**Hand-over: customer visit, fuel-tank finishing cell**

The customer builds robot cells for moulders of plastic fuel tanks. They need a four-head hot-plate welding end effector with two grippers. It welds a nipple and a valve onto each HDPE tank in one robot stop. They expect 12 a year.

**Work**
- The two weld pads lie in one plane, 200 mm apart. The heads must reach 100 mm below the tool's lowest fixed part.
- Both components have a 24 mm stem, a 39.5 mm shoulder and a 4 mm collar, welded on a face between 44 and 60 mm diameter.
- Nipple: shoulder 5 mm high with one flat that sets its direction, stem 40 mm, 20 mm hanging below the collar.
- Valve: shoulder 23 mm high, stem 95 mm, 8 mm below the collar.
- Nothing below a collar is wider than 38 mm. Payload is 0.5 kg per gripper.
- Faces run at 220 to 250 °C and are ready within 10 minutes. Melt depth is 1.5 mm.
- Nominal press force is 483 N per head at 6 bar.
- Molten faces must meet within 3 s of the heater leaving.

**Robot and cell**
- Flange ISO 9409-1-125-6-M10, with a wrist housing up to 250 mm across behind it. The arm carries 165 kg; they want the tool below 70 kg.
- Pads sit on the tops and ends of tanks, so the tool works at any tilt.
- With heads raised, stay within 850 mm wide and 920 mm high at all times.
- Supply is 6 bar air, 24 V DC and 230 V, 1,650 W in total.

**Safety and service**
- On a stop, the heads leave the work. If air is lost, no head may drop.
- Operators change heads by hand, without tools.

We build this as a special-machine shop working in small lots. No moulds or dies will be made for it, and fitters assemble each tool at the bench.

# The design

**1. What the weld asks of the tool**

Each head presses with 483 N. At the busiest moment one component is being joined, the other pad is melting and the other component is melting: three heads, 1,449 N. The press on a component heater stays inside the tool, so the tank pushes back with 2 × 483 = 966 N. That is below the weight of the arm's 165 kg payload, 1,619 N, but the tool's own weight can add to it, and the push acts 150 mm in front of the flange: 145 N·m. Check both against the arm's wrist limits before release.

**2. Pads 200 mm apart set a 100 mm pitch**

The four heads stand in a row: gripper, tank heater, tank heater, gripper. Two fixed ring heaters melt the components. One sideways shift puts the left gripper where the left platen has just been; the shift back does the same on the right. The pads are then two pitches apart, so the pitch is 100 mm and the rings stand 400 mm apart.

- *Let the robot make the shift.* The rings would travel with the grippers and still block their way down.
- *Put the component heaters on the floor.* The arm would have to travel between melting and joining, against a 3 s limit.

So the slides sit on a bank that shuttles across a fixed frame.

**3. Four air slides, 99 mm wide**

- A 32 mm bore gives π/4 × 32² × 0.6 = 483 N. A 25 mm bore gives 295 N.
- The stroke is 300 mm. It brings the platen 119 mm below the feet; a 250 mm stroke would reach only 69 mm.
- Two 12 mm hardened rods in four ball bushes guide each slide. Housings are 99 mm wide, and neighbouring yokes pass with 3 mm between them.
- The piston rod's nut floats 0.5 mm each way in the yoke, so the rods take the side load instead of the cylinder.
- Retraction gives 415 N against about 49 N for the heaviest slide with its component.
- A load cell marks first touch, and a transducer then counts 1.5 mm of melt.

**4. A shuttle with two places**

Two stopping places need no servo axis. A 40 mm cylinder pulls with 686 N. The loaded bank weighs about 31 kg, or 304 N, which is 44% of that. A 32 mm bore would use 73%, leaving little for friction and acceleration when the tool hangs sideways.

Two size 15 rails, 120 mm apart, carry the bank. Three heads pressing 93.5 mm in front of them put 1,449 × 93.5 / 120 = 1,129 N on each rail, shared by two carriages rated 11.4 kN each. The press itself adds about 1,449 / 4 = 362 N sideways to each carriage.

Shock absorbers set both ends. Straight down they take 2.5 J + (754 + 304) N × 14 mm = 17.3 J of their 30 J.

**5. A light plate and two stiff legs**

The main plate is 560 × 250 × 20 mm in 6061. It weighs about 7.3 kg; steel would weigh 21 kg and use up the mass margin.

The rings stand on steel legs, because the press acts 94 mm in front of the leg's middle: 45 N·m. The 80 × 12 mm leg alone has I = 11,520 mm⁴. A screwed 12 × 16 mm rib raises this to about 47,000 mm⁴ if the two act as one. The 8 mm foot sees 483 × 72 / 853 = 41 MPa at the rib's front.

**6. Hot faces, cool slides**

- Platens and rings are brass, 64 mm across with a 41 mm cup, which covers the weld face and clears the hanging bodies.
- Each has a 400 W band heater. A platen of about 1.07 kg needs 1.07 × 380 × 220 / 400 = 224 s before losses. Four heaters and 36 W at 24 V would total 1,636 W. The 14 W left is less than the heaters' usual tolerance, so the control never runs more than three at once: 3 × 400 + 36 = 1,236 W.
- A replaceable PTFE-glass cloth, good for 260 °C, stops HDPE from sticking. Separate limiters trip at 260 °C.
- Three stainless standoffs hold each platen. With the flange at 100 °C they pass 3 × 0.016 × 140 / (21/55 + 6.2/24) = 10.5 W, plus about 4 W through their screws. The 100 °C is assumed; the load cell's temperature must still be worked out against its limit. A PTFE disc shields the flange but carries no press force, since PTFE creeps.
- The rings stand on 7 mm ceramic spacers.

**7. Nests press, jaws only hold**

Each component sits in an aluminium nest on four pillars. The press passes through these at 483 / (4 × 22.6 mm²) = 5.3 MPa and bypasses the jaws.

The bought parallel gripper closes with 158 N from its air alone, ideally 79 N a jaw, on a component weighing 4.9 N. The 90° vees clear a 24 mm stem by 1.8 mm when open.

The valve's tall shoulder and stem go into a nest 143 mm long; the nipple's is 77 mm. The short nest has a key for the nipple's flat. The long head must rise fully before the bank moves. Its collar then clears the ring's cloth by 12.75 mm, leaving 4.75 mm under the valve.

**8. Couplings at both ends**

A head hangs by a 25 mm spigot. One star knob with a cone point enters a seat 0.5 mm low and draws the head up to its shoulder. Plugs and push-in tubes release by hand. The part sensors have a plug too, since a fixed lead would tie each gripper to its slide. A platen at 240 °C and its flange at 100 °C would burn that hand, so hot-surface signs sit on the front of both heater slides and on both side guards, and anyone reaching in wears heat-proof gloves until the heaters' sensors show them cool enough to touch; heads are changed only after that. The wait has to be measured, and it delays every head change.

At the robot, an adapter carries the tool's six M8 screws on a 270 mm circle, so a driver passes the 250 mm wrist housing.

**9. Air and wires**

Without current, the slide valves spring over and lift the heads. Pilot check valves keep the heads from running out when air is lost, and a double check valve locks the shuttle. Upside down, a lowered head could still fall back into the tool: the upper ports need check valves too, which aren't in the model yet. The valves sit behind the cylinders, not above them, which saves height.

Each slide has a narrow energy chain bending at about 21 mm, so it takes only 2.5 mm leads, 4 mm tubes and a flat 2.7 mm heater cable.

**Making twelve a year**

- *Milled 6061:* main and bank plates, wrist adapter, housings, rear ribs, posts. Pockets have cutter radii, and dowel holes are blind with a lead-in.
- *Milled 7075:* yokes and fingers.
- *Turned:* flanges, head adapters, holders, platens, rings and standoffs, with cross-holes drilled afterwards.
- *Laser-cut, bent where needed:* 6061 top plate, 5052 box, guards and chain brackets, and S235 outrigger bars. Bends that end inside a sheet have reliefs.
- *Steel legs:* milled, including the end that sits on the foot, which sets the ring square.
- *Bought:* cylinders, rails, bushes, grippers, valves, chains, heaters, sensors, connectors and signs.

**Assembly and service**

1. Fit rails, carriages and shock absorbers to the main plate, then the bank plate.
2. Add modules and the shuttle drive. The drive later comes off to the left as one unit, with the tool still on the robot.
3. Build the legs with their rings and dowel them on.
4. Fit ribs, posts, valve plate and electrical box.
5. Build each guide on the bench, then add it with its yoke, rods and head.
6. Close the chains, lay the lines and fit the guards with their signs.
7. Screw the adapter to the robot, then the tool to the adapter.

**Check against the brief**

| Target | Verdict |
|---|---|
| 12 a year, no moulds or dies | Met |
| Pads 200 mm apart | Met: 2 × 100 mm |
| Reach 100 mm | Met: 119 mm at the platens, the shortest heads |
| Component sizes | Fit met: shoulder 39.5 mm in 40, stem 24 mm in 25, 3.75 mm left under the nipple in its ring, 4.75 mm under the valve as it passes over. The nipple's flat must lie within 18 mm of its axis to pass the key: ask the customer. Even pressing to be tested: the long nest backs the valve's collar only out to 50 mm diameter, and the short nest has gaps beside its key. Both must first be changed to back the whole 60 mm face |
| 0.5 kg per gripper | Met: 79 N a jaw; at friction 0.2 the vees hold 4 × 55.9 × 0.2 = 44.7 N against 4.9 N |
| 483 N | Met as a nominal value; friction and tilt change it |
| 1.5 mm melt | To be tested |
| 220 to 250 °C | To be tested; cloth and limiters allow 260 °C |
| Ready in 10 min | To be tested: 4/3 × 224 = 299 s before losses, with three heaters on at a time |
| Joined within 3 s | To be tested: 548 mm at 400 mm/s is 1.4 s; a little over 2 s expected with valves and stops |
| Flange and 250 mm housing | Met: screw heads start 135 − 6.5 = 128.5 mm from the axis, the housing ends at 125 mm |
| Below 70 kg | Met on estimate: 55 kg, perhaps 59 kg; weigh the first |
| 850 × 920 mm | Met: about 750 mm through the full shuttle travel, 823 mm high |
| Any tilt | Shuttle met: 304 N of 686 N. Weld alignment open: stiffer guides first, then to be tested |
| 1,650 W | Met on rated values: 1,236 W, with no more than three heaters on at once. Measure the first tool |
| Stop and air loss | Provided for in the circuit, except air loss upside down; to be tested |
| Head change without tools | Met, once the heads are cool: knobs, plugs and tubes all release by hand |

**Trade-offs and open points**

- With the tool on its side, 49 N at full stroke bends the guide rods by more than 1 mm. A shorter stroke would give up reach, and a taught offset would leave the head tilted. This stays open: the rods, with their bushes and housings, must be made stiffer.
- The stop screw sits 62 mm behind the slide's axis. It only guards against over-travel; landing on it at full thrust tilts the head, and that part is scrap.
- The grippers grip through a stop, but have no check valve. Once the cell vents its air, the component could fall on someone, so two springs in each gripper keep the jaws closed. On a stem they push the piston with 40 N, or 20 N a jaw. If the friction is 0.2, the vees' four flanks hold 4 × 14.1 × 0.2 = 11.3 N along the stem, against 4.9 N. Test this at every tilt with the air off before anyone stands under the tool. The springs sit beside the piston's rod, and the order must state the body's 39 mm height: a longer one needs longer pillars, which would eat into the 4.75 mm under the valve.
- The tight chains leave no room for thicker lines.

design.py (build123d, millimetres) builds the pieces and their assembly, and ends with product, the parts list, where each made piece names the folder of its shop programs. Its other words: bodies: what moves as one, the first standing still; joins: how the copies of a body hold; joints: a tree, each at 0 in the pose drawn; stops: copies that meet at the end of a range; loops: pins that close a linkage; cables: drawn only; order: each copy with the way it comes from, and how far; show: about six seconds of the product at work; stands: false if it is held, hung or bolted down; mounted: what a wall, door or bench holds; part_of: the larger machine; yearly: how many are made in a year; spec: the ratings, loads, sizes and flows of such a product; drives: what moves each axis; tools: tool points with their payload. Part 1 of 5:

FILE: design.py
import math
from collections import defaultdict

from build123d import *


# Four-head hot-plate welder for plastic fuel tanks, carried on a robot's wrist.
# The frame holds two ring heaters. A bank of four air slides shuttles one pitch across it, so that
# each gripper moves from its ring to the place where the platen beside it has just melted the tank.
# x = 0 is midway between the rings, y = 0 the plane of the slides' axes, +y toward the wrist.

UP, DOWN, LEFT, RIGHT, FRONT, BACK = (0, 0, 1), (0, 0, -1), (-1, 0, 0), (1, 0, 0), (0, -1, 0), (0, 1, 0)
LOW = (Align.CENTER, Align.CENTER, Align.MIN)
CUT = Mode.SUBTRACT

# Threads and fits
THREAD_PITCH = {2.5: 0.45, 3: 0.5, 4: 0.7, 5: 0.8, 6: 1, 8: 1.25, 10: 1.5}
CLEARANCE = {3: 3.4, 4: 4.5, 5: 5.5, 6: 6.6, 8: 9, 10: 11}
COUNTERBORE = {3: 6.5, 4: 8, 5: 10, 6: 11, 8: 15, 10: 18}
CAP_HEAD = {2.5: 4.5, 3: 5.5, 4: 7, 5: 8.5, 6: 10, 8: 13, 10: 16}
HEX_KEY = {2.5: 2, 3: 2.5, 4: 3, 5: 4, 6: 5, 8: 6, 10: 8}
G18, G18_PITCH, G14, G14_PITCH = 9.73, 0.907, 13.16, 1.337
LEAD_IN = 0.5
PILOT_PLAY, POCKET_PLAY = 0.04, 0.3
DOWEL, DOWEL_L, DOWEL_HOLE, DOWEL_ROOM, DOWEL_SLOT = 6, 16, 10, 7, 8  # driven to the floor of a blind hole

# Axes
PITCH = 100
SLIDE_X = [-2 * PITCH, -PITCH, 0, PITCH]
RING_X = 2 * PITCH
SHUTTLE = PITCH
STROKE = 300
THRUST = 483  # newtons at 6 bar
PARK = 31  # the slides stand this far below their upper ends
JAW_STROKE = 5
COLLAR, MELT = 4, 1.5  # the component's collar below the nest, and how much of it the ring melts
OVERRUN = 0.75  # the gap that is left over the stop screw at full melt depth
WRIST_Z = 420

# Main plate, about the wrist's axis
MAIN_Y, MAIN_T, MAIN_W, MAIN_UP, MAIN_DOWN, MAIN_CORNER = 100, 20, 560, 107, 143, 28
MAIN_BACK = MAIN_Y + MAIN_T
SEAT_W, SEAT_DEEP, SEAT_L = 18, 1, 400  # each rail lies against its seat's upper shoulder
TIE_HOLE = (243, 3)
RAIL_STOPS = (193, 13)  # two screw heads at each end of the upper rail keep the carriages on it

# Wrist adapter: ISO 9409-1-125-6-M10
ADAPTER_W, ADAPTER_H, ADAPTER_T, ADAPTER_CORNER, ADAPTER_BORE = 296, 145, 30, 32, 45
ADAPTER_PCD, ADAPTER_SPREAD, ADAPTER_DOWEL = 270, 20, 100  # the tool's six screws and their driver pass a wrist housing of up to 250
ISO_PCD, ISO_PILOT, ISO_PILOT_H, ISO_DOWEL, ISO_SINK = 125, 80, 6, 10, 20
ADAPTER_PILOT, ADAPTER_PILOT_H = 63, 4

# Profile rails, size 15
RAIL_Z, RAIL_L, RAIL_W, RAIL_H, RAIL_PITCH, RAIL_HOLES, RAIL_SINK = 60, 380, 15, 15, 60, 7, 5.3
BLOCK_X, BLOCK_H, BLOCK_W, BLOCK_L, BLOCK_STEEL, BLOCK_GAP, BLOCK_HOLES, BLOCK_SINK = 105, 28, 34, 61.4, 39.4, 4.3, 26, 4.2
RAIL_Y = MAIN_Y + SEAT_DEEP
RAIL_X = [RAIL_PITCH * (k - RAIL_HOLES // 2) for k in range(RAIL_HOLES)]

# Bank plate
BANK_W, BANK_H, BANK_CORNER = 4 * PITCH, 160, 22
BANK_T, BANK_NOTCH_W, BANK_NOTCH_H, BANK_NOTCH_R = 16, 52, 5.5, 9  # the yokes' tails rise into the notches
BANK_X = sum(SLIDE_X) / 4
BANK_Y = RAIL_Y - BLOCK_H - BANK_T

# Shuttle drive: ISO 21287 cylinder 40 x 110 over the main plate's top edge; its piston keeps clear of both caps, so that the stops set the two places
RAM_Y, RAM_Z, RAM_SPARE = MAIN_Y + MAIN_T / 2, 136, 5
RAM_STROKE = SHUTTLE + 2 * RAM_SPARE
RAM_BORE, RAM_E, RAM_TG, RAM_CAP, RAM_L, RAM_WH, RAM_STUD = 40, 54.5, 38, 16.4, 45 + RAM_STROKE, 7, 19
RAM_PUSH, RAM_PULL = 754, 686  # newtons at 6 bar
ROD_THREAD, ROD_THREAD_L, THIN_NUT, ROD_WASHER = 10, 22, 5, 2
BRACKET_T, BRACKET_W, BRACKET_LOW, BRACKET_GROOVE, BRACKET_SCREWS = 20, 56, 20, 2, (35, 67)
RAM_X = BRACKET_GROOVE - MAIN_W / 2 + RAM_L
FLOAT_D, FLOAT_L, FLOAT_DEEP, FLOAT_STUD = 24, 30, 9, 19.5
LUG_W, LUG_T, LUG_HEAD, LUG_TOE, LUG_SCREWS, LUG_DOWELS = 28, 12, 30, 22, (-70, 0, 70), (-55, 55)

# Shuttle stops: two shock absorbers in the open, under the bank and between the legs
DAMPER_Y, DAMPER_Z, DAMPER_D, DAMPER_L = 86.5, -108, 14, 78
MOUNT_X, MOUNT_T, MOUNT_H, MOUNT_DEEP, MOUNT_SINK, MOUNT_SCREWS = 84, 20, 48, 26, 2, (-17, 17)

# Posts, top plate and side guards
POST_X, POST_W, POST_T, POST_Y, POST_Z = 198, 30, 15, 183, (447, 776)
RIB_H, RIB_SCREWS, RIB_HOLE = 78, (461, 511), 25
TOP_W, TOP_T, TOP_Z, TOP_SCREWS = 490, 6, (670, 795), (712, 764)
TOP_Y = POST_Y + POST_T
TOP_BACK = TOP_Y + TOP_T
TOP_SLOT_X, TOP_SLOT_Z, SLOT_Z = (-8, 149), (734, 751), 741  # the valves' tubes bend through the slot 2 off its edges
TOP_HOLES = [(-235, 760), (235, 708)]
TOP_PAIR_X, TOP_PAIR_Z, TOP_PAIR = -10, (704, 742), 10  # two pairs of small holes; the lower one carries the shuttle lock
EARTH_X, EARTH_NUT, EARTH_LUG = 233, 2.4, 0.8
GUARD_T, GUARD_L, GUARD_Z, GUARD_SCREWS = 3, 120, (247, 320), (287, 310)
SIGN_R, SIGN_T, SIGN_ON_GUARD, SIGN_ON_FIN = 26, 0.5, (45, 277), 49  # hot-surface signs: y and z on a side guard, height above a heater's yoke

# Valves
VALVE_X = [7 + 41 * k for k in range(4)]
VALVE_W, VALVE_DEEP, VALVE_Z, VALVE_PORT_Z, VALVE_PORT_X, VALVE_SCREW = 36, 44, (755, 811), 803, 9, 11
VALVE_HEAD, VALVE_STEP = 16, 18  # behind its port block each valve is lower
MANIFOLD_X, MANIFOLD_Z, MANIFOLD_H, MANIFOLD_T = (-22, 159), 774, 32, 20
GALLERY, BRANCH, SEAL_BORE, SEAL_CORD, SEAL_DEEP = 8.5, 5, 6, 1.5, 1.2
VALVE_PEG, PEG_HOLE, VALVE_PEG_X = 3, 3.2, 12
MANIFOLD_OUT = [(a + b) / 2 for a, b in zip(VALVE_X, VALVE_X[1:])]
SPOOL_L, SPOOL_H, SPOOL_T, SPOOL_OUT, SPOOL_EXHAUST, SPOOL_HOLES = 60, 27, 18, 9.5, 16, [(-8, -9), (8, -9)]
SHUTTLE_VALVE = (99.5, 692)
GRIPPER_VALVES = [(-155, 760), (-85, 712)]
LOCK_X, LOCK_Y, LOCK_T, LOCK_OUT, LOCK_IN, LOCK_ROWS = (-6, 46), (-15, 21), 25, 17, 18, (0, 13)  # about its screws
ELBOW_H, ELBOW_REACH, STRAIGHT_H, COLLAR_H, TUBE = 14, 18.5, 16.5, 2.5, 6
SMALL_ELBOW_H, SMALL_ELBOW_REACH = 12, 18.5
ORIFICE, ORIFICE_L = 1.2, 2  # in the elbow that feeds each slide's lower port

# Outrigger and sensor box
BOX_X, BOX_Y, BOX_Z, BOX_L, BOX_W, BOX_H, SHEET, SHEET_R = 305, 178, 706, 170, 120, 66, 1.5, 1.5
LID_GAP, LID_H = 0.6, 11
BAR_Z, BAR_H, BAR_T, BAR_R, BAR_END = 37, 32, 5, 6, 74
STRAP_T, STRAP_W, STRAP_L, STRAP_HOLE = 2, 28, 208, 96
BOX_SCREWS = (-68, -23)
BOX_SOCKETS = [(-43, 20, 30, 20), (45, 18, 38, 14)]  # along the top, from the back, length, width
BOX_ENTRY_Y, BOX_ENTRY_Z = (-30, 0, 30), 20
CLAMP_W, CLAMP_T, CLAMP_L, CLAMP_SCREW, CLAMP_SHIFT, CLAMP_HOOK = 16, 4.5, 32, 25, 28, 2.5
THUMB_L, THUMB_GROOVE, THUMB_BACK, E_CLIP, E_CLIP_T = 16, 14.2, 6, 3.2, 0.6  # a captive screw backs out until the hook clears the lid
BOARD_L, BOARD_W, BOARD_T, BOARD_Z, BOARD_R = 120, 70, 1.6, 8, 3
BOARD_HOLES = [(x, y) for x in (-54, 54) for y in (-29, 29)]
BOARD_PLUGS, BOARD_PLUG_Y = {"service": -46, "teach": -36, "bank": 26, "frame": 36, "inlet": 46}, 22  # x of each header, y of their first pins

# Modules, hubs and line fixings; on the main plate's back each place is x and height above the wrist's axis
MODULE_L, MODULE_W, MODULE_H, MODULE_HOLES, PORT_PITCH = 172, 36, 20, 45, 18
LIMITER_L, LIMITER_HOLES = 82, 35
HUB_L, HUB_W, HUB_H, HUB_HOLES, HUB_PITCH, HUB_INLET = 140, 50, 30, (60, 19), 22, -47
FRAME_MODULE, LIMITER_HUB, HEATER_HUB, MAIN_EARTH, BANK_EARTH = (-245, -48), (178, -35), (200, -114), (240, -48), (128, 54)
PLUG_L, HEAD_PLUG_L, PLUG_RISE, PLUG_ARM = 24, 36, 25, 30
TOOTHED = {5: (10, 0.6), 8: (15, 0.8)}  # DIN 6798 washers, whose teeth cut through anodising and blackening: diameter, thickness
P_CLIPS = {8: (12, 0.8, 1.5, 12.5, 5), 20: (12, 0.8, 1.5, 17.5, 5), 40: (15, 1, 1.8, 29, 6)}  # by bundle: width, band, rubber, from the bundle to the screw, thread
TIE_FOOT, TIE_SHIFT = 3, 9
BANK_TIES, LEAD_TIES, POST_TIES, DRESS_CLAMPS = (-105, 92), (-120, -20), (550, 625), (588, 652)
MAIN_CLIPS, MAIN_CLIP_Z, LEG_CLIPS, LEG_WAY = (-110, 0, 110), -136, (70, 220), (-15, 26)
LEAD_Z, LEAD_LANE, WAY_D, WAY_BORE = 470, 3.1, 14, 12

# Legs and ring heaters
FOOT_T, FOOT_FRONT, FOOT_CORNER = 8, 38, 23
LEG_W, LEG_T, LEG_TOP = 80, 12, 325
LEG_Y, LEG_Z = MAIN_Y - LEG_T, FOOT_T
LEG_BOLT_Z, LEG_SCREWS, LEG_DOWELS, LEG_FOOT_X = 302, (30, 291), (24, 312), 28
WEB_T, WEB_DEEP, WEB_TOP, WEB_SCREWS = 12, 16, 285, (35, 145, 250)
STOP_Y, STOP_Z, STOP_T = 62, 212, 12
SPACER_D, SPACER_H = 14, 7
HEATER_D, HEATER_CUP, RING_H, RING_DEEP, RING_PCD = 64, 41, 35, 25, 52
RING_Z = LEG_Z + SPACER_H
BAND_D, BAND_H = 69, 23
PROBE_Z = 7  # from the hot face
CLOTH_T = 0.25  # the brown PTFE release cloth on each hot rim, which is peeled off and renewed in place

# Slides: ISO 15552 cylinder 32 x 300 in an H guide
CYL_E, CYL_BORE, CYL_CAP, CYL_TG, CYL_B, CYL_ROD, CYL_WH, CYL_COLLAR = 47, 32, 28, 32.5, 30, 12, 26, 18
CYL_L = 94 + STROKE
GUIDE_X, GUIDE_D, GUIDE_L, GUIDE_SEAT = 37, 12, 468, 1
BUSH_D, BUSH_L, BUSH_SPAN, BUSH_GROOVE, CLIP_T = 21, 30, 23, 1.3, 1.2
HOUSING_Z, HOUSING_H, HOUSING_W, SHELF_T, HOUSING_FRONT, LUG_FRONT, WEB_Y, HOUSING_CORNER = 350, 90, 99, 20, 25, 13.5, 45, 7
HOUSING_SCREW_X, HOUSING_SCREWS, HOUSING_DOWELS, CABLE_WAY = 28, (35, 55), (30, 80), (-40, 30)  # a key reaches the screws between cylinder and rod
FENCE_X, FENCE_Y, FENCE_Z, FENCE_FOOT, FENCE_SCREW, FENCE_TIE = -46, (-8, 18), (7, 18), 14, (-37.5, 30), 12  # the line guide
TEE_X, TEE_Y, TEE_PITCH, TEE_SCREW = 42, 32, 11, -11
CYL_Z = HOUSING_Z + SHELF_T
YOKE_Z, YOKE_T, YOKE_W, YOKE_FRONT, YOKE_SIDE, YOKE_TAIL, YOKE_TIP = 301, 12, 97, 47, 22, 69, 10
YOKE_TOP = YOKE_Z + YOKE_T
YOKE_WAY = (-39, -37)
RETAINER_D, RETAINER_H, RETAINER_PCD = 36, 6, 30
NUT_ROOM, NUT_SINK, NUT_PLAY, RETAINER_SINK = 21, THIN_NUT + ROD_WASHER, 0.4, 1
SCALE_Y, SCALE_D, SCALE_L = 38, 16, 328  # the position transducer
SWITCH_Z = (563, 665)
BARREL_X = CYL_E / 2 - 1.5
SADDLE_Z, SADDLE_PITCH, SADDLE_H, SADDLE_W, SADDLE_WALL = 495, 9, 19, 5.2, 1  # two tubes pass the guide rod below the lowest place of its end

# Pointed chain brackets
FIN_T, FIN_R, FIN_Y, FIN_LEFT, FIN_NECK, FIN_FOOT, FIN_FOOT_LEFT = 4, 4, 53, -63, -31, 20, -28
OUTER_FIN = [(20, 9), (FIN_NECK, 97), (FIN_NECK, 127)]
INNER_FIN = [(35, 69), (FIN_NECK, 137), (FIN_NECK, 142)]
OUTER_FIN_HOLES = [(-52, 29), (-43, 40)]
INNER_FIN_HOLES = [(-57, 33), (-35, 35), (-24, 26), (1, 26), (12, 33), (-52, 73)]
FIN_SCREWS, FIN_SCREW_Y = (-20, 10), -39
FIN_WINDOW, FIN_WINDOW_X = 15, -42.5  # its grommet keeps the lines 3 off the next slide's yoke
FIN_WINDOW_Z, FIN_TIE_Z = 109, 46  # above the yoke

# Head couplings
NECK_D, NECK_H, NECK_BORE, NECK_PCD, REGISTER, REGISTER_H = 74, 28, 30, 52, 40, 2
CELL_D, CELL_H, CELL_PLUG, CELL_SCREW, CELL_SCREW_Z = 66, 12, 45, -67, 8.5
EARTH_SPOT, EARTH_SPOT_DEEP = 11, 0.6
HOLDER_D, HOLDER_H, HOLDER_PCD, KNOB_ANGLE = 63, 18, 48, -45
SPIGOT_D, SPIGOT_H, KNOB_Z = 25, 17, 9
CONE_SEAT, CONE_PILOT, CONE_DEEP, CONE_DRAW, CONE_TIP = 7, 3, 4.5, 0.5, 2  # the seat lies below the knob's axis, so that the cone draws the head up to its shoulder
CLOCK_R, CLOCK_D = 20, 4
CELL_Z = YOKE_Z - NECK_H - CELL_H
HEAD_Z = CELL_Z - HOLDER_H

# Tank heaters
DISC_D, DISC_T, DISC_NECK, DISC_H, INSULATOR_T = 63, 6, 36, 22, 6
STANDOFF_D, STANDOFF_H, PLATEN_H, PLATEN_DEEP, PLATEN_PCD = 10, 21, 44, 12, 48
STANDOFF_NECK, STANDOFF_NECK_H, INSULATOR_HOLE = 7.8, INSULATOR_T + 0.2, 8.5
SOCKET_DEEP, SOCKET_PLAY = 1.5, 0.1  # standoffs and pillars stand in shallow sockets
JUNCTION_L, JUNCTION_W, JUNCTION_H, JUNCTION_Y, JUNCTION_SCREWS, JUNCTION_PITCH = 56, 28, 24, 56, (12, 47), 20  # under the yoke's tail
DISC_Z = HEAD_Z - DISC_H
PLATEN_Z = DISC_Z - STANDOFF_NECK_H - STANDOFF_H - PLATEN_H

# Grippers
FLANGE_D, FLANGE_T, FLANGE_NECK, FLANGE_H = 79, 10, 52, 24
FLANGE_Z = HEAD_Z - FLANGE_H
PILLAR_D, PILLAR_H, PILLARS = 7, 40, [(x, y) for x in (-27, 27) for y in (-21, 21)]
NEST_Z = FLANGE_Z - PILLAR_H
NEST_L, NOSE_D, NOSE_L, NOSE_BORE, NOSE_SLOT, NOSE_NOTCH = {"short": 77, "long": 116}, 50, 27, 40, 6, 18
NEST_BORE, NEST_FLAT, NEST_FLAT_Z, NEST_SLOT_X, NEST_SLOT_W = 25, 36, 21, 33.5, 27  # the bore takes the component's stem
NEST_LEAD, NOSE_LEAD = 3, 1.5  # lead-ins for the stem and for the shoulder
KEY_W, KEY_T, KEY_Y, KEY_SCREWS = 30, 5, (-37, -18), 7
GRIP_W, GRIP_T, GRIP_H, GRIP_BORE, GRIP_SCREW_X, GRIP_PORTS = 52, 30, 39, 20, 19, [(13, -14), (13, -26)]
SPRING_Y, SPRING_Z, SPRING_D, SPRING_L = 7.5, -13, 4.2, 14  # two closing springs under the piston, drawn as long as they are with the jaws open
LEVER_X, LEVER_Y, LEVER_Z, LEVER_DROP, LEVER_T = 10, 1.7, -22, 10, 2.6
GUIDE_SCREWS = [(x, y) for x in (-8, 8) for y in (-12, 12)]
JAW_X, JAW_TOP, FINGER_SCREWS = 34, 14, (5, 15)
FINGER_W, FINGER_T, FINGER_L, TOE_W, TOE_H, TOE_X, TOE_VEE = 26, 5, {"short": 87, "long": 105}, 20, 10, 5.5, 9  # a stem of 24 lies on the vees' flanks at half the jaws' stroke
TAG_W, TAG_H, TAG_T, TAG_Z, TAG_SCREWS, TAG_SENSOR = 19, 29, 5, 39, (4.5, 8), 6.5  # the part sensor's plate
LEFT_REACH, RIGHT_REACH = NEST_Z - NEST_L["short"] - COLLAR, NEST_Z - NEST_L["long"] - NOSE_L - COLLAR
MELT_Z = RING_Z + RING_H + CLOTH_T - MELT
STOP_TOP = YOKE_Z - LEFT_REACH + MELT_Z - OVERRUN
DOG_D, DOG_L = 12, LEFT_REACH - RIGHT_REACH  # reaches the stop screw for the long gripper

# Energy chains: pitch, height, width, cheek, pin, the angle at which a link stops
SLIM = dict(pitch=24, high=14, wide=25, cheek=4.5, pivot=5, stop=60)
WIDE = dict(pitch=35, high=28, wide=92, cheek=6, pivot=14, stop=30)
SLIM_X, SLIM_Z, SLIM_LINKS, SLIM_BEND = -44, 408, 15, 6.5
SLIM_Y = -FIN_Y - 10 + 2 * SLIM["pitch"] * math.sin(math.radians(SLIM["stop"]))
SLIM_ANCHOR = (7, (5, 15))  # its two screws in the housing: from the chain's middle, heights
SLIM_TAIL, SLIM_SCREWS, SLIM_PAD = 34, (4.5, 29), 6
WIDE_Z, WIDE_LINKS, WIDE_BEND, WIDE_END, WIDE_SCREWS, WIDE_FRONT = 369, 10, 1, 56, 8, 62
WIDE_COMB = (18, 41)  # below the chain's middle, and from the last pin
WIDE_X = BANK_X + BANK_W / 2 + WIDE_END + 2 * WIDE["pitch"]
WIDE_Y = WIDE_FRONT + WIDE["pitch"] / math.sin(math.radians(WIDE["stop"] / 2))
WIDE_OFFSET = BANK_Y + BANK_T / 2 - WIDE_FRONT
ANCHOR_T, ANCHOR_L, ANCHOR_H, ANCHOR_SCREWS = 16, 88, 60, 20
ANCHOR_X = WIDE_X - WIDE_END - ANCHOR_T / 2


# ---------------------------------------------------------------- features

def back(way):
    return tuple(-v for v in way)


def facing(point, way, across=None):
    """A place at point whose z is way and whose x is across."""
    return Plane(point, x_dir=across, z_dir=way).location


def polar(r, angle, z=0):
    return (r * math.cos(math.radians(angle)), r * math.sin(math.radians(angle)), z)


def circle_of(pcd, count, start, z=0):
    return [polar(pcd / 2, start + 360 * k / count, z) for k in range(count)]


def block(x0, x1, y0, y1, z0, z1, mode=Mode.ADD):
    with Locations(((x0 + x1) / 2, (y0 + y1) / 2, (z0 + z1) / 2)):
        Box(abs(x1 - x0), abs(y1 - y0), abs(z1 - z0), mode=mode)


def boss(d, points, way, length, mode=Mode.ADD):
    with Locations(*[facing(p, way) for p in points]):
        Cylinder(d / 2, length, align=LOW, mode=mode)


def drill(d, points, way, depth):
    boss(d, points, way, depth, CUT)


def taper(d, points, way, depth):
    """A cut of 90 degrees that starts d across."""
    with Locations(*[facing(p, way) for p in points]):
        Cone(d / 2, d / 2 - depth, depth, align=LOW, mode=CUT)


def seat(d, points, way, depth):
    """A reamed or bored hole with its lead-in."""
    drill(d, points, way, depth)
    taper(d + 2 * LEAD_IN, points, way, LEAD_IN)


def dowel_slot(point, way, along, depth=DOWEL_ROOM):
    """Clocks a piece that a dowel or a pilot has located."""
    with BuildSketch(Plane(point, x_dir=along, z_dir=way)) as outline:
        SlotOverall(DOWEL_SLOT, DOWEL + PILOT_PLAY)
    extrude(outline.sketch, depth, mode=CUT)


def counterbore(m, points, way, depth, sink=None):
    drill(CLEARANCE[m], points, way, depth)
    drill(COUNTERBORE[m], points, way, sink or m + 0.5)


def countersink(m, points, way, depth):
    drill(CLEARANCE[m], points, way, depth)
    taper(2.24 * m, points, way, 0.62 * m)


def prism(plane, corners, length, mode=Mode.ADD):
    with BuildSketch(plane) as outline:
        Polygon(*corners, align=None)
    extrude(outline.sketch, length, dir=plane.z_dir, mode=mode)


def pocket(plane, u, v, radius, depth):
    """A milled pocket from u[0] to u[1] and v[0] to v[1], sunk behind the plane."""
    with BuildSketch(plane) as outline:
        with Locations((sum(u) / 2, sum(v) / 2)):
            RectangleRounded(u[1] - u[0], v[1] - v[0], radius)
    extrude(outline.sketch, -depth, mode=CUT)


def hexagon(flats, point, way, length, mode=Mode.ADD):
    with BuildSketch(Plane(point, z_dir=way)) as outline:
        RegularPolygon(flats / 2, 6, major_radius=False)
    extrude(outline.sketch, length, mode=mode)


def turned(profile):
    """A solid of revolution about z from its corners (diameter, z)."""
    with BuildSketch(Plane.XZ) as half:
        Polygon(*[(d / 2, z) for d, z in profile], align=None)
    revolve(half.sketch, Axis.Z)


def pilot(d, z, height):
    """The corners of a spigot that stands on z, with its play and lead-in."""
    d, lead = d - PILOT_PLAY, math.copysign(LEAD_IN, height)
    return [(d, z), (d, z + height - lead), (d - 2 * LEAD_IN, z + height)]


def head_spigot(z):
    """The spigot by which each head hangs in its holder."""
    return [*pilot(SPIGOT_D, z, SPIGOT_H), (0, z + SPIGOT_H)]


def knob_seat(z, angle):
    """The mouth and way of a seat for the knob's tip, in a spigot that stands on z."""
    return polar(SPIGOT_D / 2, angle, z + KNOB_Z - CONE_DRAW), polar(-1, angle)


def cone_seat(mouth, way):
    """It also keeps the head from turning."""
    drill(CONE_PILOT, [mouth], way, CONE_DEEP)
    taper(CONE_SEAT, [mouth], way, (CONE_SEAT - CONE_PILOT) / 2)


# ---------------------------------------------------------------- frame

def leg_holes(x, y, z):
    """A leg's bolt, screws and dowels, for a leg at x whose piece has its zero at the height z."""
    pair = lambda spread, height: [(x + s * spread, y, height - z) for s in (-1, 1)]
    return [(x, y, LEG_BOLT_Z - z)], pair(*LEG_SCREWS), pair(*LEG_DOWELS)


ADAPTER_SCREWS = [polar(ADAPTER_PCD / 2, side + k * ADAPTER_SPREAD) for side in (0, 180) for k in (-1, 0, 1)]
RAIL_STOP_SCREWS = [(a * RAIL_STOPS[0], 0, RAIL_Z + b * RAIL_STOPS[1]) for a in (-1, 1) for b in (-1, 1)]


def adapter_holes(y):
    """The six screws and the dowel between wrist adapter and main plate."""
    return [(x, y, z) for x, z, _ in ADAPTER_SCREWS], [(-ADAPTER_DOWEL, y, 0)]


def clip_screw(d):
    """From a bundle's axis to the screw of its P-clip."""
    return P_CLIPS[d][3]


def make_main_plate():
    half = MAIN_W / 2
    with BuildPart() as plate:
        block(-half, half, 0, MAIN_T, -MAIN_DOWN, MAIN_UP)
        chamfer(plate.edges().filter_by(Axis.Y).group_by(Axis.Z)[-1], MAIN_CORNER)
        for z in (-RAIL_Z, RAIL_Z):
            pocket(Plane.XZ, (-SEAT_L / 2, SEAT_L / 2), (z + RAIL_W / 2 - SEAT_W, z + RAIL_W / 2), 7, SEAT_DEEP)
            drill(4, [(x, SEAT_DEEP, z) for x in RAIL_X], BACK, 14)
        drill(4, RAIL_STOP_SCREWS, BACK, 12)
        drill(8, [(-half, MAIN_T / 2, z) for z in BRACKET_SCREWS], RIGHT, 20)
        for side in (-1, 1):
            pocket(Plane.XZ, sorted(side * (MOUNT_X + x) for x in (-MOUNT_T / 2 - POCKET_PLAY, MOUNT_T / 2)), [DAMPER_Z + s * (MOUNT_H / 2 + 7) for s in (-1, 1)], 7, MOUNT_SINK)
            counterbore(6, [(side * MOUNT_X, MAIN_T, DAMPER_Z + z) for z in MOUNT_SCREWS], FRONT, MAIN_T)
            bolt, screws, dowels = leg_holes(side * RING_X, 0, WRIST_Z)
            drill(8, bolt, BACK, MAIN_T)
            drill(6, screws + [(side * POST_X, 0, z - WRIST_Z) for z in RIB_SCREWS], BACK, MAIN_T)
            seat(DOWEL, dowels, BACK, DOWEL_HOLE)
            drill(CLEARANCE[6], [(side * TIE_HOLE[0], 0, TIE_HOLE[1])], BACK, MAIN_T)
            drill(5, [(side * half, MAIN_T / 2, z - WRIST_Z) for z in GUARD_SCREWS], (-side, 0, 0), 13)
        counterbore(6, [(ANCHOR_X, 0, WIDE_Z - WRIST_Z + s * ANCHOR_SCREWS) for s in (-1, 1)], BACK, MAIN_T)
        screws, dowel = adapter_holes(MAIN_T)
        drill(8, screws, FRONT, 17.5)
        seat(DOWEL, dowel, FRONT, DOWEL_HOLE)
        seat(ADAPTER_PILOT, [(0, MAIN_T, 0)], FRONT, ADAPTER_PILOT_H + 1)
        for (x, z), (u, v) in ((FRAME_MODULE, (0, MODULE_HOLES)), (LIMITER_HUB, (0, LIMITER_HOLES)), (HEATER_HUB, HUB_HOLES)):
            drill(4, [(x + s * u, MAIN_T, z + s * v) for s in (-1, 1)], FRONT, 13)
        drill(5, [(MAIN_EARTH[0], MAIN_T, MAIN_EARTH[1])] + [(x, MAIN_T, MAIN_CLIP_Z + clip_screw(8)) for x in MAIN_CLIPS], FRONT, 13)
    return plate.part


def make_wrist_adapter():
    """z = 0 lies on the main plate; the far face is ISO 9409-1-125-6-M10."""
    with BuildPart() as adapter:
        block(-ADAPTER_W / 2, ADAPTER_W / 2, -ADAPTER_H / 2, ADAPTER_H / 2, 0, ADAPTER_T)
        chamfer(adapter.edges().filter_by(Axis.Z), ADAPTER_CORNER)
        turned([(0, -ADAPTER_PILOT_H), *pilot(ADAPTER_PILOT, 0, -ADAPTER_PILOT_H)[::-1], *pilot(ISO_PILOT, ADAPTER_T, ISO_PILOT_H), (0, ADAPTER_T + ISO_PILOT_H)])
        drill(ADAPTER_BORE, [(0, 0, -ADAPTER_PILOT_H)], UP, ADAPTER_PILOT_H + ADAPTER_T + ISO_PILOT_H)
        counterbore(10, circle_of(ISO_PCD, 6, 0), UP, ADAPTER_T, ISO_SINK)
        seat(ISO_DOWEL, [polar(ISO_PCD / 2, 90, ADAPTER_T)], DOWN, 12)
        counterbore(8, [(x, y, ADAPTER_T) for x, y, _ in ADAPTER_SCREWS], DOWN, ADAPTER_T)
        dowel_slot((ADAPTER_DOWEL, 0, 0), UP, RIGHT)
    return adapter.part


def make_shuttle_mount():
    """Holds a shock absorber."""
    with BuildPart() as mount:
        block(-MOUNT_T / 2, MOUNT_T / 2, -MOUNT_DEEP, MOUNT_SINK, -MOUNT_H / 2, MOUNT_H / 2)
        drill(DAMPER_D, [(-MOUNT_T / 2, DAMPER_Y - MAIN_Y, 0)], RIGHT, MOUNT_T)
        drill(6, [(0, MOUNT_SINK, z) for z in MOUNT_SCREWS], FRONT, 18)
    return mount.part


RAM_SCREWS = [(a * RAM_TG / 2, b * RAM_TG / 2, -RAM_L) for a in (-1, 1) for b in (-1, 1)]


def make_cylinder_bracket():
    """Its groove straddles the main plate's left edge."""
    outer, half = BRACKET_GROOVE - BRACKET_T, (MAIN_T + POCKET_PLAY) / 2
    with BuildPart() as bracket:
        block(outer, BRACKET_GROOVE, -BRACKET_W / 2, BRACKET_W / 2, BRACKET_LOW, RAM_Z + BRACKET_W / 2)
        block(0, BRACKET_GROOVE, -half, half, BRACKET_LOW, RAM_Z + BRACKET_W / 2, CUT)
        counterbore(8, [(outer, 0, z) for z in BRACKET_SCREWS], RIGHT, BRACKET_T)
        counterbore(6, [(outer, y, RAM_Z + z) for y, z, _ in RAM_SCREWS], RIGHT, BRACKET_T)
    return bracket.part


LUG_Y = BANK_Y + BANK_T


def make_drive_lug():
    """Lies on the bank plate's back: the cylinder drives its head, and its toe lands on the shock absorbers."""
    half, low, high = LUG_W / 2, DAMPER_Z - LUG_TOE / 2, RAM_Z + LUG_HEAD / 2
    fixed, free = [(0, 0, z) for z in LUG_DOWELS]
    with BuildPart() as lug:
        block(-half, half, 0, LUG_T, low, high)
        block(-half, half, 0, RAM_Y - LUG_Y + LUG_HEAD / 2, high - LUG_HEAD, high)
        block(-half, half, 0, DAMPER_Y - LUG_Y + LUG_TOE / 2, low, low + LUG_TOE)
        fillet(lug.edges().filter_by(Axis.X).filter_by_position(Axis.Y, LUG_T - 1, LUG_T + 1), 9)
        drill(ROD_THREAD, [(-half, RAM_Y - LUG_Y, RAM_Z)], RIGHT, LUG_W)
        drill(6, [(0, 0, z) for z in LUG_SCREWS], BACK, LUG_T)
        seat(DOWEL, [fixed], BACK, DOWEL_ROOM)
        dowel_slot(free, BACK, UP)
    return lug.part


def make_rear_rib():
    length = POST_Y - MAIN_BACK
    heights = [z - POST_Z[0] for z in RIB_SCREWS]
    with BuildPart() as rib:
        block(-POST_W / 2, POST_W / 2, 0, length, 0, RIB_H)
        drill(RIB_HOLE, [(-POST_W / 2, length / 2, sum(heights) / 2)], RIGHT, POST_W)
        drill(CLEARANCE[6], [(0, 0, z) for z in heights], BACK, length)
    return rib.part


def make_post():
    with BuildPart() as post:
        block(-POST_W / 2, POST_W / 2, 0, POST_T, 0, POST_Z[1] - POST_Z[0])
        drill(CLEARANCE[6], [(0, 0, z - POST_Z[0]) for z in RIB_SCREWS], BACK, POST_T)
        drill(6, [(0, 0, z - POST_Z[0]) for z in (*TOP_SCREWS, BOX_Z - BAR_Z, BOX_Z + BAR_Z)], BACK, POST_T)
        drill(5, [(0, POST_T, z - POST_Z[0]) for z in POST_TIES], FRONT, 12)
        drill(6, [(0, POST_T, z - POST_Z[0]) for z in DRESS_CLAMPS], FRONT, 12)
    return post.part


def spool_holes(x, z, way):
    return [(x + u, z + way * v) for u, v in SPOOL_HOLES]


def make_top_plate():
    at = lambda points: [(x, 0, z - TOP_Z[0]) for x, z in points]
    with BuildPart() as plate:
        block(-TOP_W / 2, TOP_W / 2, 0, TOP_T, 0, TOP_Z[1] - TOP_Z[0])
        pocket(Plane.XZ, TOP_SLOT_X, [z - TOP_Z[0] for z in TOP_SLOT_Z], 6, TOP_T)
        drill(CLEARANCE[6], at([(s * POST_X, z) for s in (-1, 1) for z in TOP_SCREWS]), BACK, TOP_T)
        drill(CLEARANCE[5], at(TOP_HOLES), BACK, TOP_T)
        drill(4, at([(x, MANIFOLD_Z + s * VALVE_SCREW) for x in VALVE_X for s in (-1, 1)]), BACK, TOP_T)
        drill(3, at(spool_holes(*SHUTTLE_VALVE, 1) + [p for v in GRIPPER_VALVES for p in spool_holes(*v, -1)]), BACK, TOP_T)
        drill(3, at([(TOP_PAIR_X, z + s * TOP_PAIR) for z in TOP_PAIR_Z for s in (-1, 1)]), BACK, TOP_T)
        drill(PEG_HOLE, [(x + s * VALVE_PEG_X, TOP_T, MANIFOLD_Z - TOP_Z[0]) for x in VALVE_X for s in (-1, 1)], FRONT, VALVE_PEG)
        drill(3, [(EARTH_X, TOP_T / 2, TOP_Z[1] - TOP_Z[0])], DOWN, 11)
    return plate.part


def make_air_manifold():
    """One gallery feeds the four slide valves on its face and three outlets below."""
    length = MANIFOLD_X[1] - MANIFOLD_X[0]
    with BuildPart() as manifold:
        block(0, length, 0, MANIFOLD_T, -MANIFOLD_H / 2, MANIFOLD_H / 2)
        drill(GALLERY, [(0, MANIFOLD_T / 2, 0)], RIGHT, length)
        drill(G14, [(0, MANIFOLD_T / 2, 0)], RIGHT, 14)
        drill(G14, [(length, MANIFOLD_T / 2, 0)], LEFT, 14)
        drill(BRANCH, [(x - MANIFOLD_X[0], 0, 0) for x in VALVE_X], BACK, MANIFOLD_T / 2)
        drill(CLEARANCE[4], [(x - MANIFOLD_X[0], 0, s * VALVE_SCREW) for x in VALVE_X for s in (-1, 1)], BACK, MANIFOLD_T)
        outlets = [(x - MANIFOLD_X[0], MANIFOLD_T / 2, -MANIFOLD_H / 2) for x in MANIFOLD_OUT]
        drill(BRANCH, outlets, UP, MANIFOLD_H / 2)
        drill(G18, outlets, UP, 9)
    return manifold.part


def make_side_guard():
    with BuildPart() as guard:
        block(0, GUARD_L, 0, GUARD_Z[1] - GUARD_Z[0], 0, GUARD_T)
        fillet(guard.edges().filter_by(Axis.Z), 2)
        drill(CLEARANCE[5], [(GUARD_L - MAIN_T / 2, z - GUARD_Z[0], 0) for z in GUARD_SCREWS], UP, GUARD_T)
    return guard.part


def make_chain_anchor():
    with BuildPart() as anchor:
        block(-ANCHOR_T / 2, ANCHOR_T / 2, 0, ANCHOR_L, -ANCHOR_H / 2, ANCHOR_H / 2)
        drill(6, [(0, 0, s * ANCHOR_SCREWS) for s in (-1, 1)], BACK, 15)
        drill(5, [(ANCHOR_T / 2, WIDE_Y - WIDE_OFFSET - MAIN_BACK, s * WIDE_SCREWS) for s in (-1, 1)], LEFT, ANCHOR_T)
    return anchor.part


# ---------------------------------------------------------------- legs and ring heaters

def make_leg():
    bolt, screws, dowels = leg_holes(0, 0, LEG_Z)
    with BuildPart() as leg:
        block(-LEG_W / 2, LEG_W / 2, 0, LEG_T, 0, LEG_TOP - LEG_Z)
        drill(CLEARANCE[8], bolt, BACK, LEG_T)
        counterbore(6, screws, BACK, LEG_T)
        fixed, free = [(x, LEG_T, z) for x, _, z in dowels]
        seat(DOWEL, [fixed], FRONT, LEG_T)
        dowel_slot(free, FRONT, RIGHT, LEG_T)
        drill(WAY_D, [(LEG_WAY[0], 0, LEG_WAY[1] - LEG_Z)], BACK, LEG_T)
        drill(5, [(LEG_WAY[0] + clip_screw(8), 0, z - LEG_Z) for z in LEG_CLIPS], BACK, LEG_T)
        counterbore(6, [(0, LEG_T, z - LEG_Z) for z in WEB_SCREWS], FRONT, LEG_T)
        drill(6, [(s * LEG_FOOT_X, LEG_T / 2, 0) for s in (-1, 1)], UP, 15)
    return leg.part


def make_leg_rib():
    """Stiffens the leg, and carries the stop screw, which keeps an empty nest off the ring's cloth. It is not touched in a sound cycle."""
    nose, low, high, top = STOP_Y - LEG_Y - 8, STOP_Z - LEG_Z, STOP_Z + STOP_T - LEG_Z, WEB_TOP - LEG_Z
    with BuildPart() as rib:
        prism(Plane.YZ.offset(-WEB_T / 2), [(0, 0), (0, top), (-4, top), (-WEB_DEEP, top - 20), (-WEB_DEEP, high), (nose, high), (nose, low), (-WEB_DEEP, low), (-WEB_DEEP, 0)], WEB_T)
        fillet([e for e in rib.edges().filter_by(Axis.X) if abs(e.center().Y + WEB_DEEP) < 0.1 and low - 1 < e.center().Z < high + 1], 3.5)
        drill(6, [(0, STOP_Y - LEG_Y, high)], DOWN, STOP_T)
        drill(6, [(0, 0, z - LEG_Z) for z in WEB_SCREWS], FRONT, WEB_DEEP)
        drill(6, [(0, -WEB_DEEP / 2, 0)], UP, 15)
    return rib.part


FOOT_SCREWS = [(-LEG_FOOT_X, LEG_Y + LEG_T / 2, 0), (LEG_FOOT_X, LEG_Y + LEG_T / 2, 0), (0, LEG_Y - WEB_DEEP / 2, 0)]
FOOT_BACK = MAIN_Y + 3


def make_foot():
    with BuildPart() as foot:
        block(-LEG_W / 2, LEG_W / 2, -FOOT_FRONT, FOOT_BACK, 0, FOOT_T)
        chamfer(foot.edges().filter_by(Axis.Z).group_by(Axis.Y)[0], FOOT_CORNER)
        countersink(6, FOOT_SCREWS, UP, FOOT_T)
        countersink(5, circle_of(RING_PCD, 3, 90), UP, FOOT_T)
    return foot.part


def probe_holes(z):
    for side in (-1, 1):
        drill(4, [(side * HEATER_D / 2, 0, z)], (-side, 0, 0), 8)


def make_component_ring():
    """Its rim melts the component's collar, and its cup takes what hangs below that: up to 22 under the short nest, and 10 under the long one, which lifts the collar only 12.75 over the cloth."""
    with BuildPart() as ring:
        turned([(0, 0), (HEATER_D - 1, 0), (HEATER_D, 0.5), (HEATER_D, RING_H - 0.5), (HEATER_D - 1, RING_H), (HEATER_CUP + 1, RING_H), (HEATER_CUP, RING_H - 0.5),
                (HEATER_CUP, RING_H - RING_DEEP), (0, RING_H - RING_DEEP)])
        drill(5, circle_of(RING_PCD, 3, 90), UP, 13)
        probe_holes(RING_H - PROBE_Z)
    return ring.part


# ---------------------------------------------------------------- bank and slides

def housing_holes(x, y, z):
    """The four screws and two dowels between a guide housing and the bank plate."""
    return [(x + s * HOUSING_SCREW_X, y, z + h) for s in (-1, 1) for h in HOUSING_SCREWS], [(x + s * HOUSING_DOWELS[0], y, z + HOUSING_DOWELS[1]) for s in (-1, 1)]


BLOCK_SCREWS = [(a * BLOCK_X + u * BLOCK_HOLES / 2, 0, b * RAIL_Z + v * BLOCK_HOLES / 2) for a in (-1, 1) for b in (-1, 1) for u in (-1, 1) for v in (-1, 1)]


def make_bank_plate():
    with BuildPart() as plate:
        block(-BANK_W / 2, BANK_W / 2, 0, BANK_T, -BANK_H / 2, BANK_H / 2)
        chamfer(plate.edges().filter_by(Axis.Y).group_by(Axis.Z)[-1], BANK_CORNER)
        counterbore(4, BLOCK_SCREWS, BACK, BANK_T, BLOCK_SINK)
        counterbore(6, [(0, 0, z) for z in LUG_SCREWS], BACK, BANK_T)
        seat(DOWEL, [(0, BANK_T, z) for z in LUG_DOWELS], FRONT, DOWEL_HOLE)
        for x in SLIDE_X:
            screws, dowels = housing_holes(x - BANK_X, 0, HOUSING_Z - WRIST_Z)
            drill(5, screws, BACK, BANK_T)
            seat(DOWEL, dowels, BACK, DOWEL_HOLE)
            pocket(Plane.XZ, [x - BANK_X + s * BANK_NOTCH_W / 2 for s in (-1, 1)], (-BANK_H, BANK_NOTCH_H - BANK_H / 2), BANK_NOTCH_R, BANK_T)
        drill(4, [(-BANK_W / 2, BANK_T / 2, s * MODULE_HOLES) for s in (-1, 1)], RIGHT, 13)
        drill(5, [(BANK_W / 2, BANK_T / 2, WIDE_Z - WRIST_Z + s * WIDE_SCREWS) for s in (-1, 1)], LEFT, 15)
        drill(5, [(BANK_EARTH[0] - BANK_X, 0, BANK_EARTH[1])], BACK, BANK_T)
        drill(3, [(x - BANK_X, BANK_T / 2, BANK_H / 2) for x in BANK_TIES], DOWN, 9)
        drill(3, [(x - BANK_X, 0, LEAD_Z - WRIST_Z) for x in LEAD_TIES], BACK, 9)
    return plate.part


CYL_SCREWS = [(a * CYL_TG / 2, b * CYL_TG / 2, 0) for a in (-1, 1) for b in (-1, 1)]
SLIM_ANCHOR_SCREWS = [(SLIM_X + SLIM_ANCHOR[0], -HOUSING_FRONT, z) for z in SLIM_ANCHOR[1]]


def make_guide_housing():
    """The cylinder stands on the lower shelf (ISO 15552 front face); each shelf carries two ball bushes."""
    half, upper, gap = HOUSING_W / 2, HOUSING_H - SHELF_T, CYL_E / 2 + 1
    with BuildPart() as housing:
        block(-half, half, -HOUSING_FRONT, BANK_Y, 0, HOUSING_H)
        chamfer(housing.edges().filter_by(Axis.Z).group_by(Axis.Y)[0], HOUSING_CORNER)
        block(-half, half, -HOUSING_FRONT, WEB_Y, SHELF_T, upper, CUT)
        block(-half, half, -HOUSING_FRONT, -LUG_FRONT, upper, HOUSING_H, CUT)
        pocket(Plane.XY.offset(HOUSING_H), (-gap, gap), (-2 * gap, gap), 5.5, SHELF_T)
        seat(BUSH_D, [(s * GUIDE_X, 0, HOUSING_H) for s in (-1, 1)], DOWN, HOUSING_H)
        drill(CYL_B + 0.2, [(0, 0, 0)], UP, SHELF_T)
        counterbore(6, CYL_SCREWS, UP, SHELF_T)
        drill(12, [(0, SCALE_Y, HOUSING_H)], DOWN, SHELF_T)
        drill(CLEARANCE[8], [(0, SCALE_Y, 0)], UP, SHELF_T)
        drill(WAY_D, [(*CABLE_WAY, HOUSING_H)], DOWN, SHELF_T)
        drill(4, [(TEE_X + TEE_SCREW, TEE_Y, HOUSING_H)], DOWN, 13)
        drill(4, [(*FENCE_SCREW, 0)], UP, SHELF_T)
        screws, dowels = housing_holes(0, BANK_Y, 0)
        drill(CLEARANCE[5], screws, FRONT, BANK_Y - WEB_Y)
        seat(DOWEL, dowels[:1], FRONT, DOWEL_ROOM)
        dowel_slot(dowels[1], FRONT, RIGHT)
        drill(3, SLIM_ANCHOR_SCREWS, BACK, 8)
    return housing.part


def make_line_guide():
    """A fence between the head's lines and the guide rod. The lines are tied to it, and its foot lies against the housing's web."""
    (nose, root), (low, high), bend = FENCE_Y, FENCE_Z, SHEET + SHEET_R
    with BuildPart() as guide:
        prism(Plane.YZ.offset(FENCE_X), [(root, bend), (WEB_Y, bend), (WEB_Y, high), (nose, high), (nose, low), (root, low)], SHEET)
        fillet(guide.edges().filter_by(Axis.X).group_by(Axis.Y)[0], 3)
        with BuildSketch(Plane.XZ.offset(-WEB_Y)):
            with Locations((FENCE_X + bend, bend)):
                Circle(bend)
                Circle(SHEET_R, mode=CUT)
                Rectangle(bend, bend, align=Align.MAX, mode=Mode.INTERSECT)
            with Locations((FENCE_X + bend, 0)):
                Rectangle(FENCE_FOOT - bend, SHEET, align=Align.MIN)
        extrude(amount=WEB_Y - root)
        drill(CLEARANCE[4], [(*FENCE_SCREW, 0)], UP, SHEET)
    return guide.part


def make_guide_rod():
    with BuildPart() as rod:
        turned([(0, 0), (GUIDE_D - 1, 0), (GUIDE_D, 0.5), (GUIDE_D, GUIDE_L - 0.5), (GUIDE_D - 1, GUIDE_L), (0, GUIDE_L)])
        drill(6, [(0, 0, 0)], UP, 15)
    return rod.part


JUNCTION_HOLES = [(s * JUNCTION_SCREWS[0], JUNCTION_SCREWS[1], 0) for s in (-1, 1)]


def make_yoke():
    half = YOKE_W / 2
    with BuildPart() as yoke:
        prism(Plane.XY, [(-half, -YOKE_FRONT), (half, -YOKE_FRONT), (half, YOKE_SIDE), (YOKE_TIP, YOKE_TAIL), (-YOKE_TIP, YOKE_TAIL), (-half, YOKE_SIDE)], YOKE_T)
        drill(CYL_ROD, [(0, 0, 0)], UP, YOKE_T)
        seat(REGISTER, [(0, 0, 0)], UP, REGISTER_H + 0.5)
        drill(RETAINER_D + SOCKET_PLAY, [(0, 0, YOKE_T)], DOWN, RETAINER_SINK)
        drill(NUT_ROOM, [(0, 0, YOKE_T)], DOWN, NUT_SINK)
        drill(GUIDE_D + 0.5, [(s * GUIDE_X, 0, YOKE_T) for s in (-1, 1)], DOWN, GUIDE_SEAT)  # the rods find their places from the bushes, and are then screwed tight
        counterbore(6, [(s * GUIDE_X, 0, 0) for s in (-1, 1)], UP, YOKE_T)
        counterbore(3, circle_of(RETAINER_PCD, 3, 90), UP, YOKE_T, 6)
        drill(5, circle_of(NECK_PCD, 4, 45), UP, YOKE_T)
        drill(4, [(0, SCALE_Y, 0)] + [(x, FIN_SCREW_Y, 0) for x in FIN_SCREWS] + JUNCTION_HOLES, UP, YOKE_T)
        drill(WAY_D, [(*YOKE_WAY, 0)], UP, YOKE_T)
        counterbore(5, [(0, STOP_Y, YOKE_T)], DOWN, YOKE_T)
    return yoke.part


def make_rod_retainer():
    """Shuts the piston rod's nut and washer into the yoke, where they float sideways: no side load reaches the cylinder."""
    room, bore = RETAINER_SINK + NUT_PLAY, CYL_ROD + 1
    with BuildPart() as retainer:
        turned([(NUT_ROOM, 0), (RETAINER_D - 0.6, 0), (RETAINER_D, 0.3), (RETAINER_D, RETAINER_H - 1), (RETAINER_D - 2, RETAINER_H), (bore, RETAINER_H), (bore, room), (NUT_ROOM, room)])
        drill(3, circle_of(RETAINER_PCD, 3, 90), UP, RETAINER_H)
    return retainer.part


def make_stop_dog():
    with BuildPart() as dog:
        turned([(0, 0), (DOG_D - 2, 0), (DOG_D, 1), (DOG_D, DOG_L), (0, DOG_L)])
        drill(5, [(0, 0, DOG_L)], DOWN, 13)
    return dog.part


FIN_CHAIN_Z = SLIM_Z + SLIM["pitch"] - SLIM_SCREWS[1] - YOKE_TOP


def chain_fin(edge, holes):
    """A pointed bracket that carries a chain's moving end; its foot lies on the yoke. A relief notch ends the bend"""
    bend, right, top = FIN_R + FIN_T, edge[0][0], edge[-1][1]
    with BuildPart() as fin:
        prism(Plane.XZ.offset(-FIN_T), [(FIN_LEFT, 0), (FIN_FOOT_LEFT - FIN_T, 0), (FIN_FOOT_LEFT - FIN_T, bend + 2), (FIN_FOOT_LEFT, bend + 2), (FIN_FOOT_LEFT, bend), (right, bend), *edge, (FIN_LEFT, top)], FIN_T)
        with BuildSketch(Plane.YZ.offset(FIN_FOOT_LEFT)):
            with Locations((bend, bend)):
                Circle(bend)
                Circle(FIN_R, mode=CUT)
            Rectangle(bend, bend, align=Align.MIN, mode=Mode.INTERSECT)
            with Locations((bend, 0)):
                Rectangle(FIN_FOOT - bend, FIN_T, align=Align.MIN)
        extrude(amount=right - FIN_FOOT_LEFT)
        pocket(Plane.XZ, *[(middle - FIN_WINDOW / 2, middle + FIN_WINDOW / 2) for middle in (FIN_WINDOW_X, FIN_WINDOW_Z)], 3, FIN_T)
        drill(3.2, [(x, 0, z) for x, z in holes], BACK, FIN_T)
        drill(3, [(SLIM_X + s * SLIM_SCREWS[0], 0, FIN_CHAIN_Z) for s in (-1, 1)], BACK, FIN_T)
        drill(CLEARANCE[4], [(x, FIN_Y + FIN_SCREW_Y, 0) for x in FIN_SCREWS], UP, FIN_T)
    return fin.part


def make_outer_chain_bracket():
    return chain_fin(OUTER_FIN, OUTER_FIN_HOLES)


def make_inner_chain_bracket():
    return chain_fin(INNER_FIN, INNER_FIN_HOLES)

# ---------------------------------------------------------------- heads

def make_head_adapter():
    with BuildPart() as adapter:
        turned([(NECK_BORE, -REGISTER_H), *pilot(REGISTER, 0, -REGISTER_H)[::-1], (NECK_D - 1, 0), (NECK_D, 0.5), (NECK_D, NECK_H - 0.5), (NECK_D - 1, NECK_H),
                *pilot(REGISTER, NECK_H, REGISTER_H), (NECK_BORE, NECK_H + REGISTER_H)])
        drill(CLEARANCE[5], circle_of(NECK_PCD, 4, 45), UP, NECK_H)
        drill(5, [(0, -NECK_D / 2, NECK_H / 2)], BACK, 12)  # the head's earth screw
        drill(EARTH_SPOT, [(0, -NECK_D / 2, NECK_H / 2)], BACK, EARTH_SPOT_DEEP)
    return adapter.part


def make_head_holder():
    with BuildPart() as holder:
        turned([(SPIGOT_D, LEAD_IN), (SPIGOT_D + 2 * LEAD_IN, 0), (HOLDER_D - 1, 0), (HOLDER_D, 0.5), (HOLDER_D, HOLDER_H - 0.5), (HOLDER_D - 1, HOLDER_H),
                *pilot(REGISTER, HOLDER_H, REGISTER_H), (SPIGOT_D, HOLDER_H + REGISTER_H)])
        counterbore(5, circle_of(HOLDER_PCD, 4, 0), UP, HOLDER_H, 6)
        drill(CLOCK_D + 0.1, [polar(CLOCK_R, KNOB_ANGLE + 180)], UP, 8)
        drill(6, [polar(HOLDER_D / 2, KNOB_ANGLE, KNOB_Z)], polar(-1, KNOB_ANGLE), HOLDER_D / 2)
    return holder.part


HEATER_SEATS, GRIPPER_SEAT = [knob_seat(DISC_H, KNOB_ANGLE + half) for half in (0, 180)], knob_seat(FLANGE_H, KNOB_ANGLE)


def make_heater_flange():
    with BuildPart() as flange:
        turned([(0, 0), (DISC_D, 0), (DISC_D, DISC_T - 0.5), (DISC_D - 1, DISC_T), (DISC_NECK, DISC_T), (DISC_NECK, DISC_H), *head_spigot(DISC_H)])
        drill(CLEARANCE[5], circle_of(PLATEN_PCD, 3, 90), UP, DISC_T)
        for mouth, way in HEATER_SEATS:
            cone_seat(mouth, way)
    return flange.part


def make_insulator():
    """A heat shield that lies on the standoffs' shoulders; neither the screws' pull nor the weld force passes through it."""
    with BuildPart() as disc:
        boss(DISC_D, [(0, 0, 0)], UP, INSULATOR_T)
        drill(INSULATOR_HOLE, circle_of(PLATEN_PCD, 3, 90), UP, INSULATOR_T)
    return disc.part


def sleeve(d, bore, length):
    with BuildPart() as tube:
        boss(d, [(0, 0, 0)], UP, length)
        drill(bore, [(0, 0, 0)], UP, length)
    return tube.part


def make_heater_standoff():
    bore, top = CLEARANCE[5], STANDOFF_H + STANDOFF_NECK_H
    with BuildPart() as standoff:
        turned([(bore, -SOCKET_DEEP), (STANDOFF_D, -SOCKET_DEEP), (STANDOFF_D, STANDOFF_H), (STANDOFF_NECK, STANDOFF_H), (STANDOFF_NECK, top), (bore, top)])
    return standoff.part


def make_tank_platen():
    """Its rim melts the weld pad round the tank's hole."""
    with BuildPart() as platen:
        turned([(0, PLATEN_DEEP), (HEATER_CUP, PLATEN_DEEP), (HEATER_CUP, 0.5), (HEATER_CUP + 1, 0), (HEATER_D - 1, 0), (HEATER_D, 0.5), (HEATER_D, PLATEN_H - 0.5), (HEATER_D - 1, PLATEN_H), (0, PLATEN_H)])
        drill(5, circle_of(PLATEN_PCD, 3, 90, PLATEN_H), DOWN, 14)
        drill(STANDOFF_D + SOCKET_PLAY, circle_of(PLATEN_PCD, 3, 90, PLATEN_H), DOWN, SOCKET_DEEP)
        probe_holes(PROBE_Z)
    return platen.part


def make_gripper_flange():
    with BuildPart() as flange:
        turned([(0, 0), (FLANGE_D - 1, 0), (FLANGE_D, 0.5), (FLANGE_D, FLANGE_T - 0.5), (FLANGE_D - 1, FLANGE_T), (FLANGE_NECK, FLANGE_T), (FLANGE_NECK, FLANGE_H), *head_spigot(FLANGE_H)])
        counterbore(5, [(s * GRIP_SCREW_X, 0, FLANGE_H) for s in (-1, 1)], DOWN, FLANGE_H, 7)
        drill(CLEARANCE[4], [(x, y, 0) for x, y in PILLARS], UP, FLANGE_T)
        seat(CLOCK_D, [polar(CLOCK_R, KNOB_ANGLE + 180, FLANGE_H)], DOWN, 7)
        drill(PILLAR_D + SOCKET_PLAY, [(x, y, 0) for x, y in PILLARS], UP, SOCKET_DEEP)
        cone_seat(*GRIPPER_SEAT)
    return flange.part


def make_nest_pillar():
    return sleeve(PILLAR_D, CLEARANCE[4], PILLAR_H + 2 * SOCKET_DEEP)


def tag_holes(kind):
    """Where the part sensor and its plate's two screws enter a nest; the short nest carries the plate upside down."""
    way = 1 if kind == "long" else -1
    return [(0, -NEST_FLAT, way * TAG_SENSOR - TAG_Z)], [(s * TAG_SCREWS[0], -NEST_FLAT, -way * TAG_SCREWS[1] - TAG_Z) for s in (-1, 1)]


NEST_RECESS = {"short": KEY_T, "long": NOSE_L - 3}  # takes the component's shoulder


def nest_profile(kind):
    end = -NEST_L[kind]
    outside = [(NEST_BORE, 0), (FLANGE_D - 2, 0), (FLANGE_D, -1), (FLANGE_D, end + 1), (FLANGE_D - 2, end)] + [(NOSE_D, end), (NOSE_D, end - NOSE_L)] * (kind == "long")
    mouth = outside[-1][1]
    floor = mouth + NEST_RECESS[kind]
    return outside + [(NOSE_BORE + 2 * NOSE_LEAD, mouth), (NOSE_BORE, mouth + NOSE_LEAD), (NOSE_BORE, floor), (NEST_BORE + 2 * NEST_LEAD, floor), (NEST_BORE, floor + NEST_LEAD)]


def nest_toe(kind):
    """The height at which the fingers' toes pass through a nest."""
    return FLANGE_Z - JAW_TOP - FINGER_L[kind] + TOE_H / 2 - NEST_Z
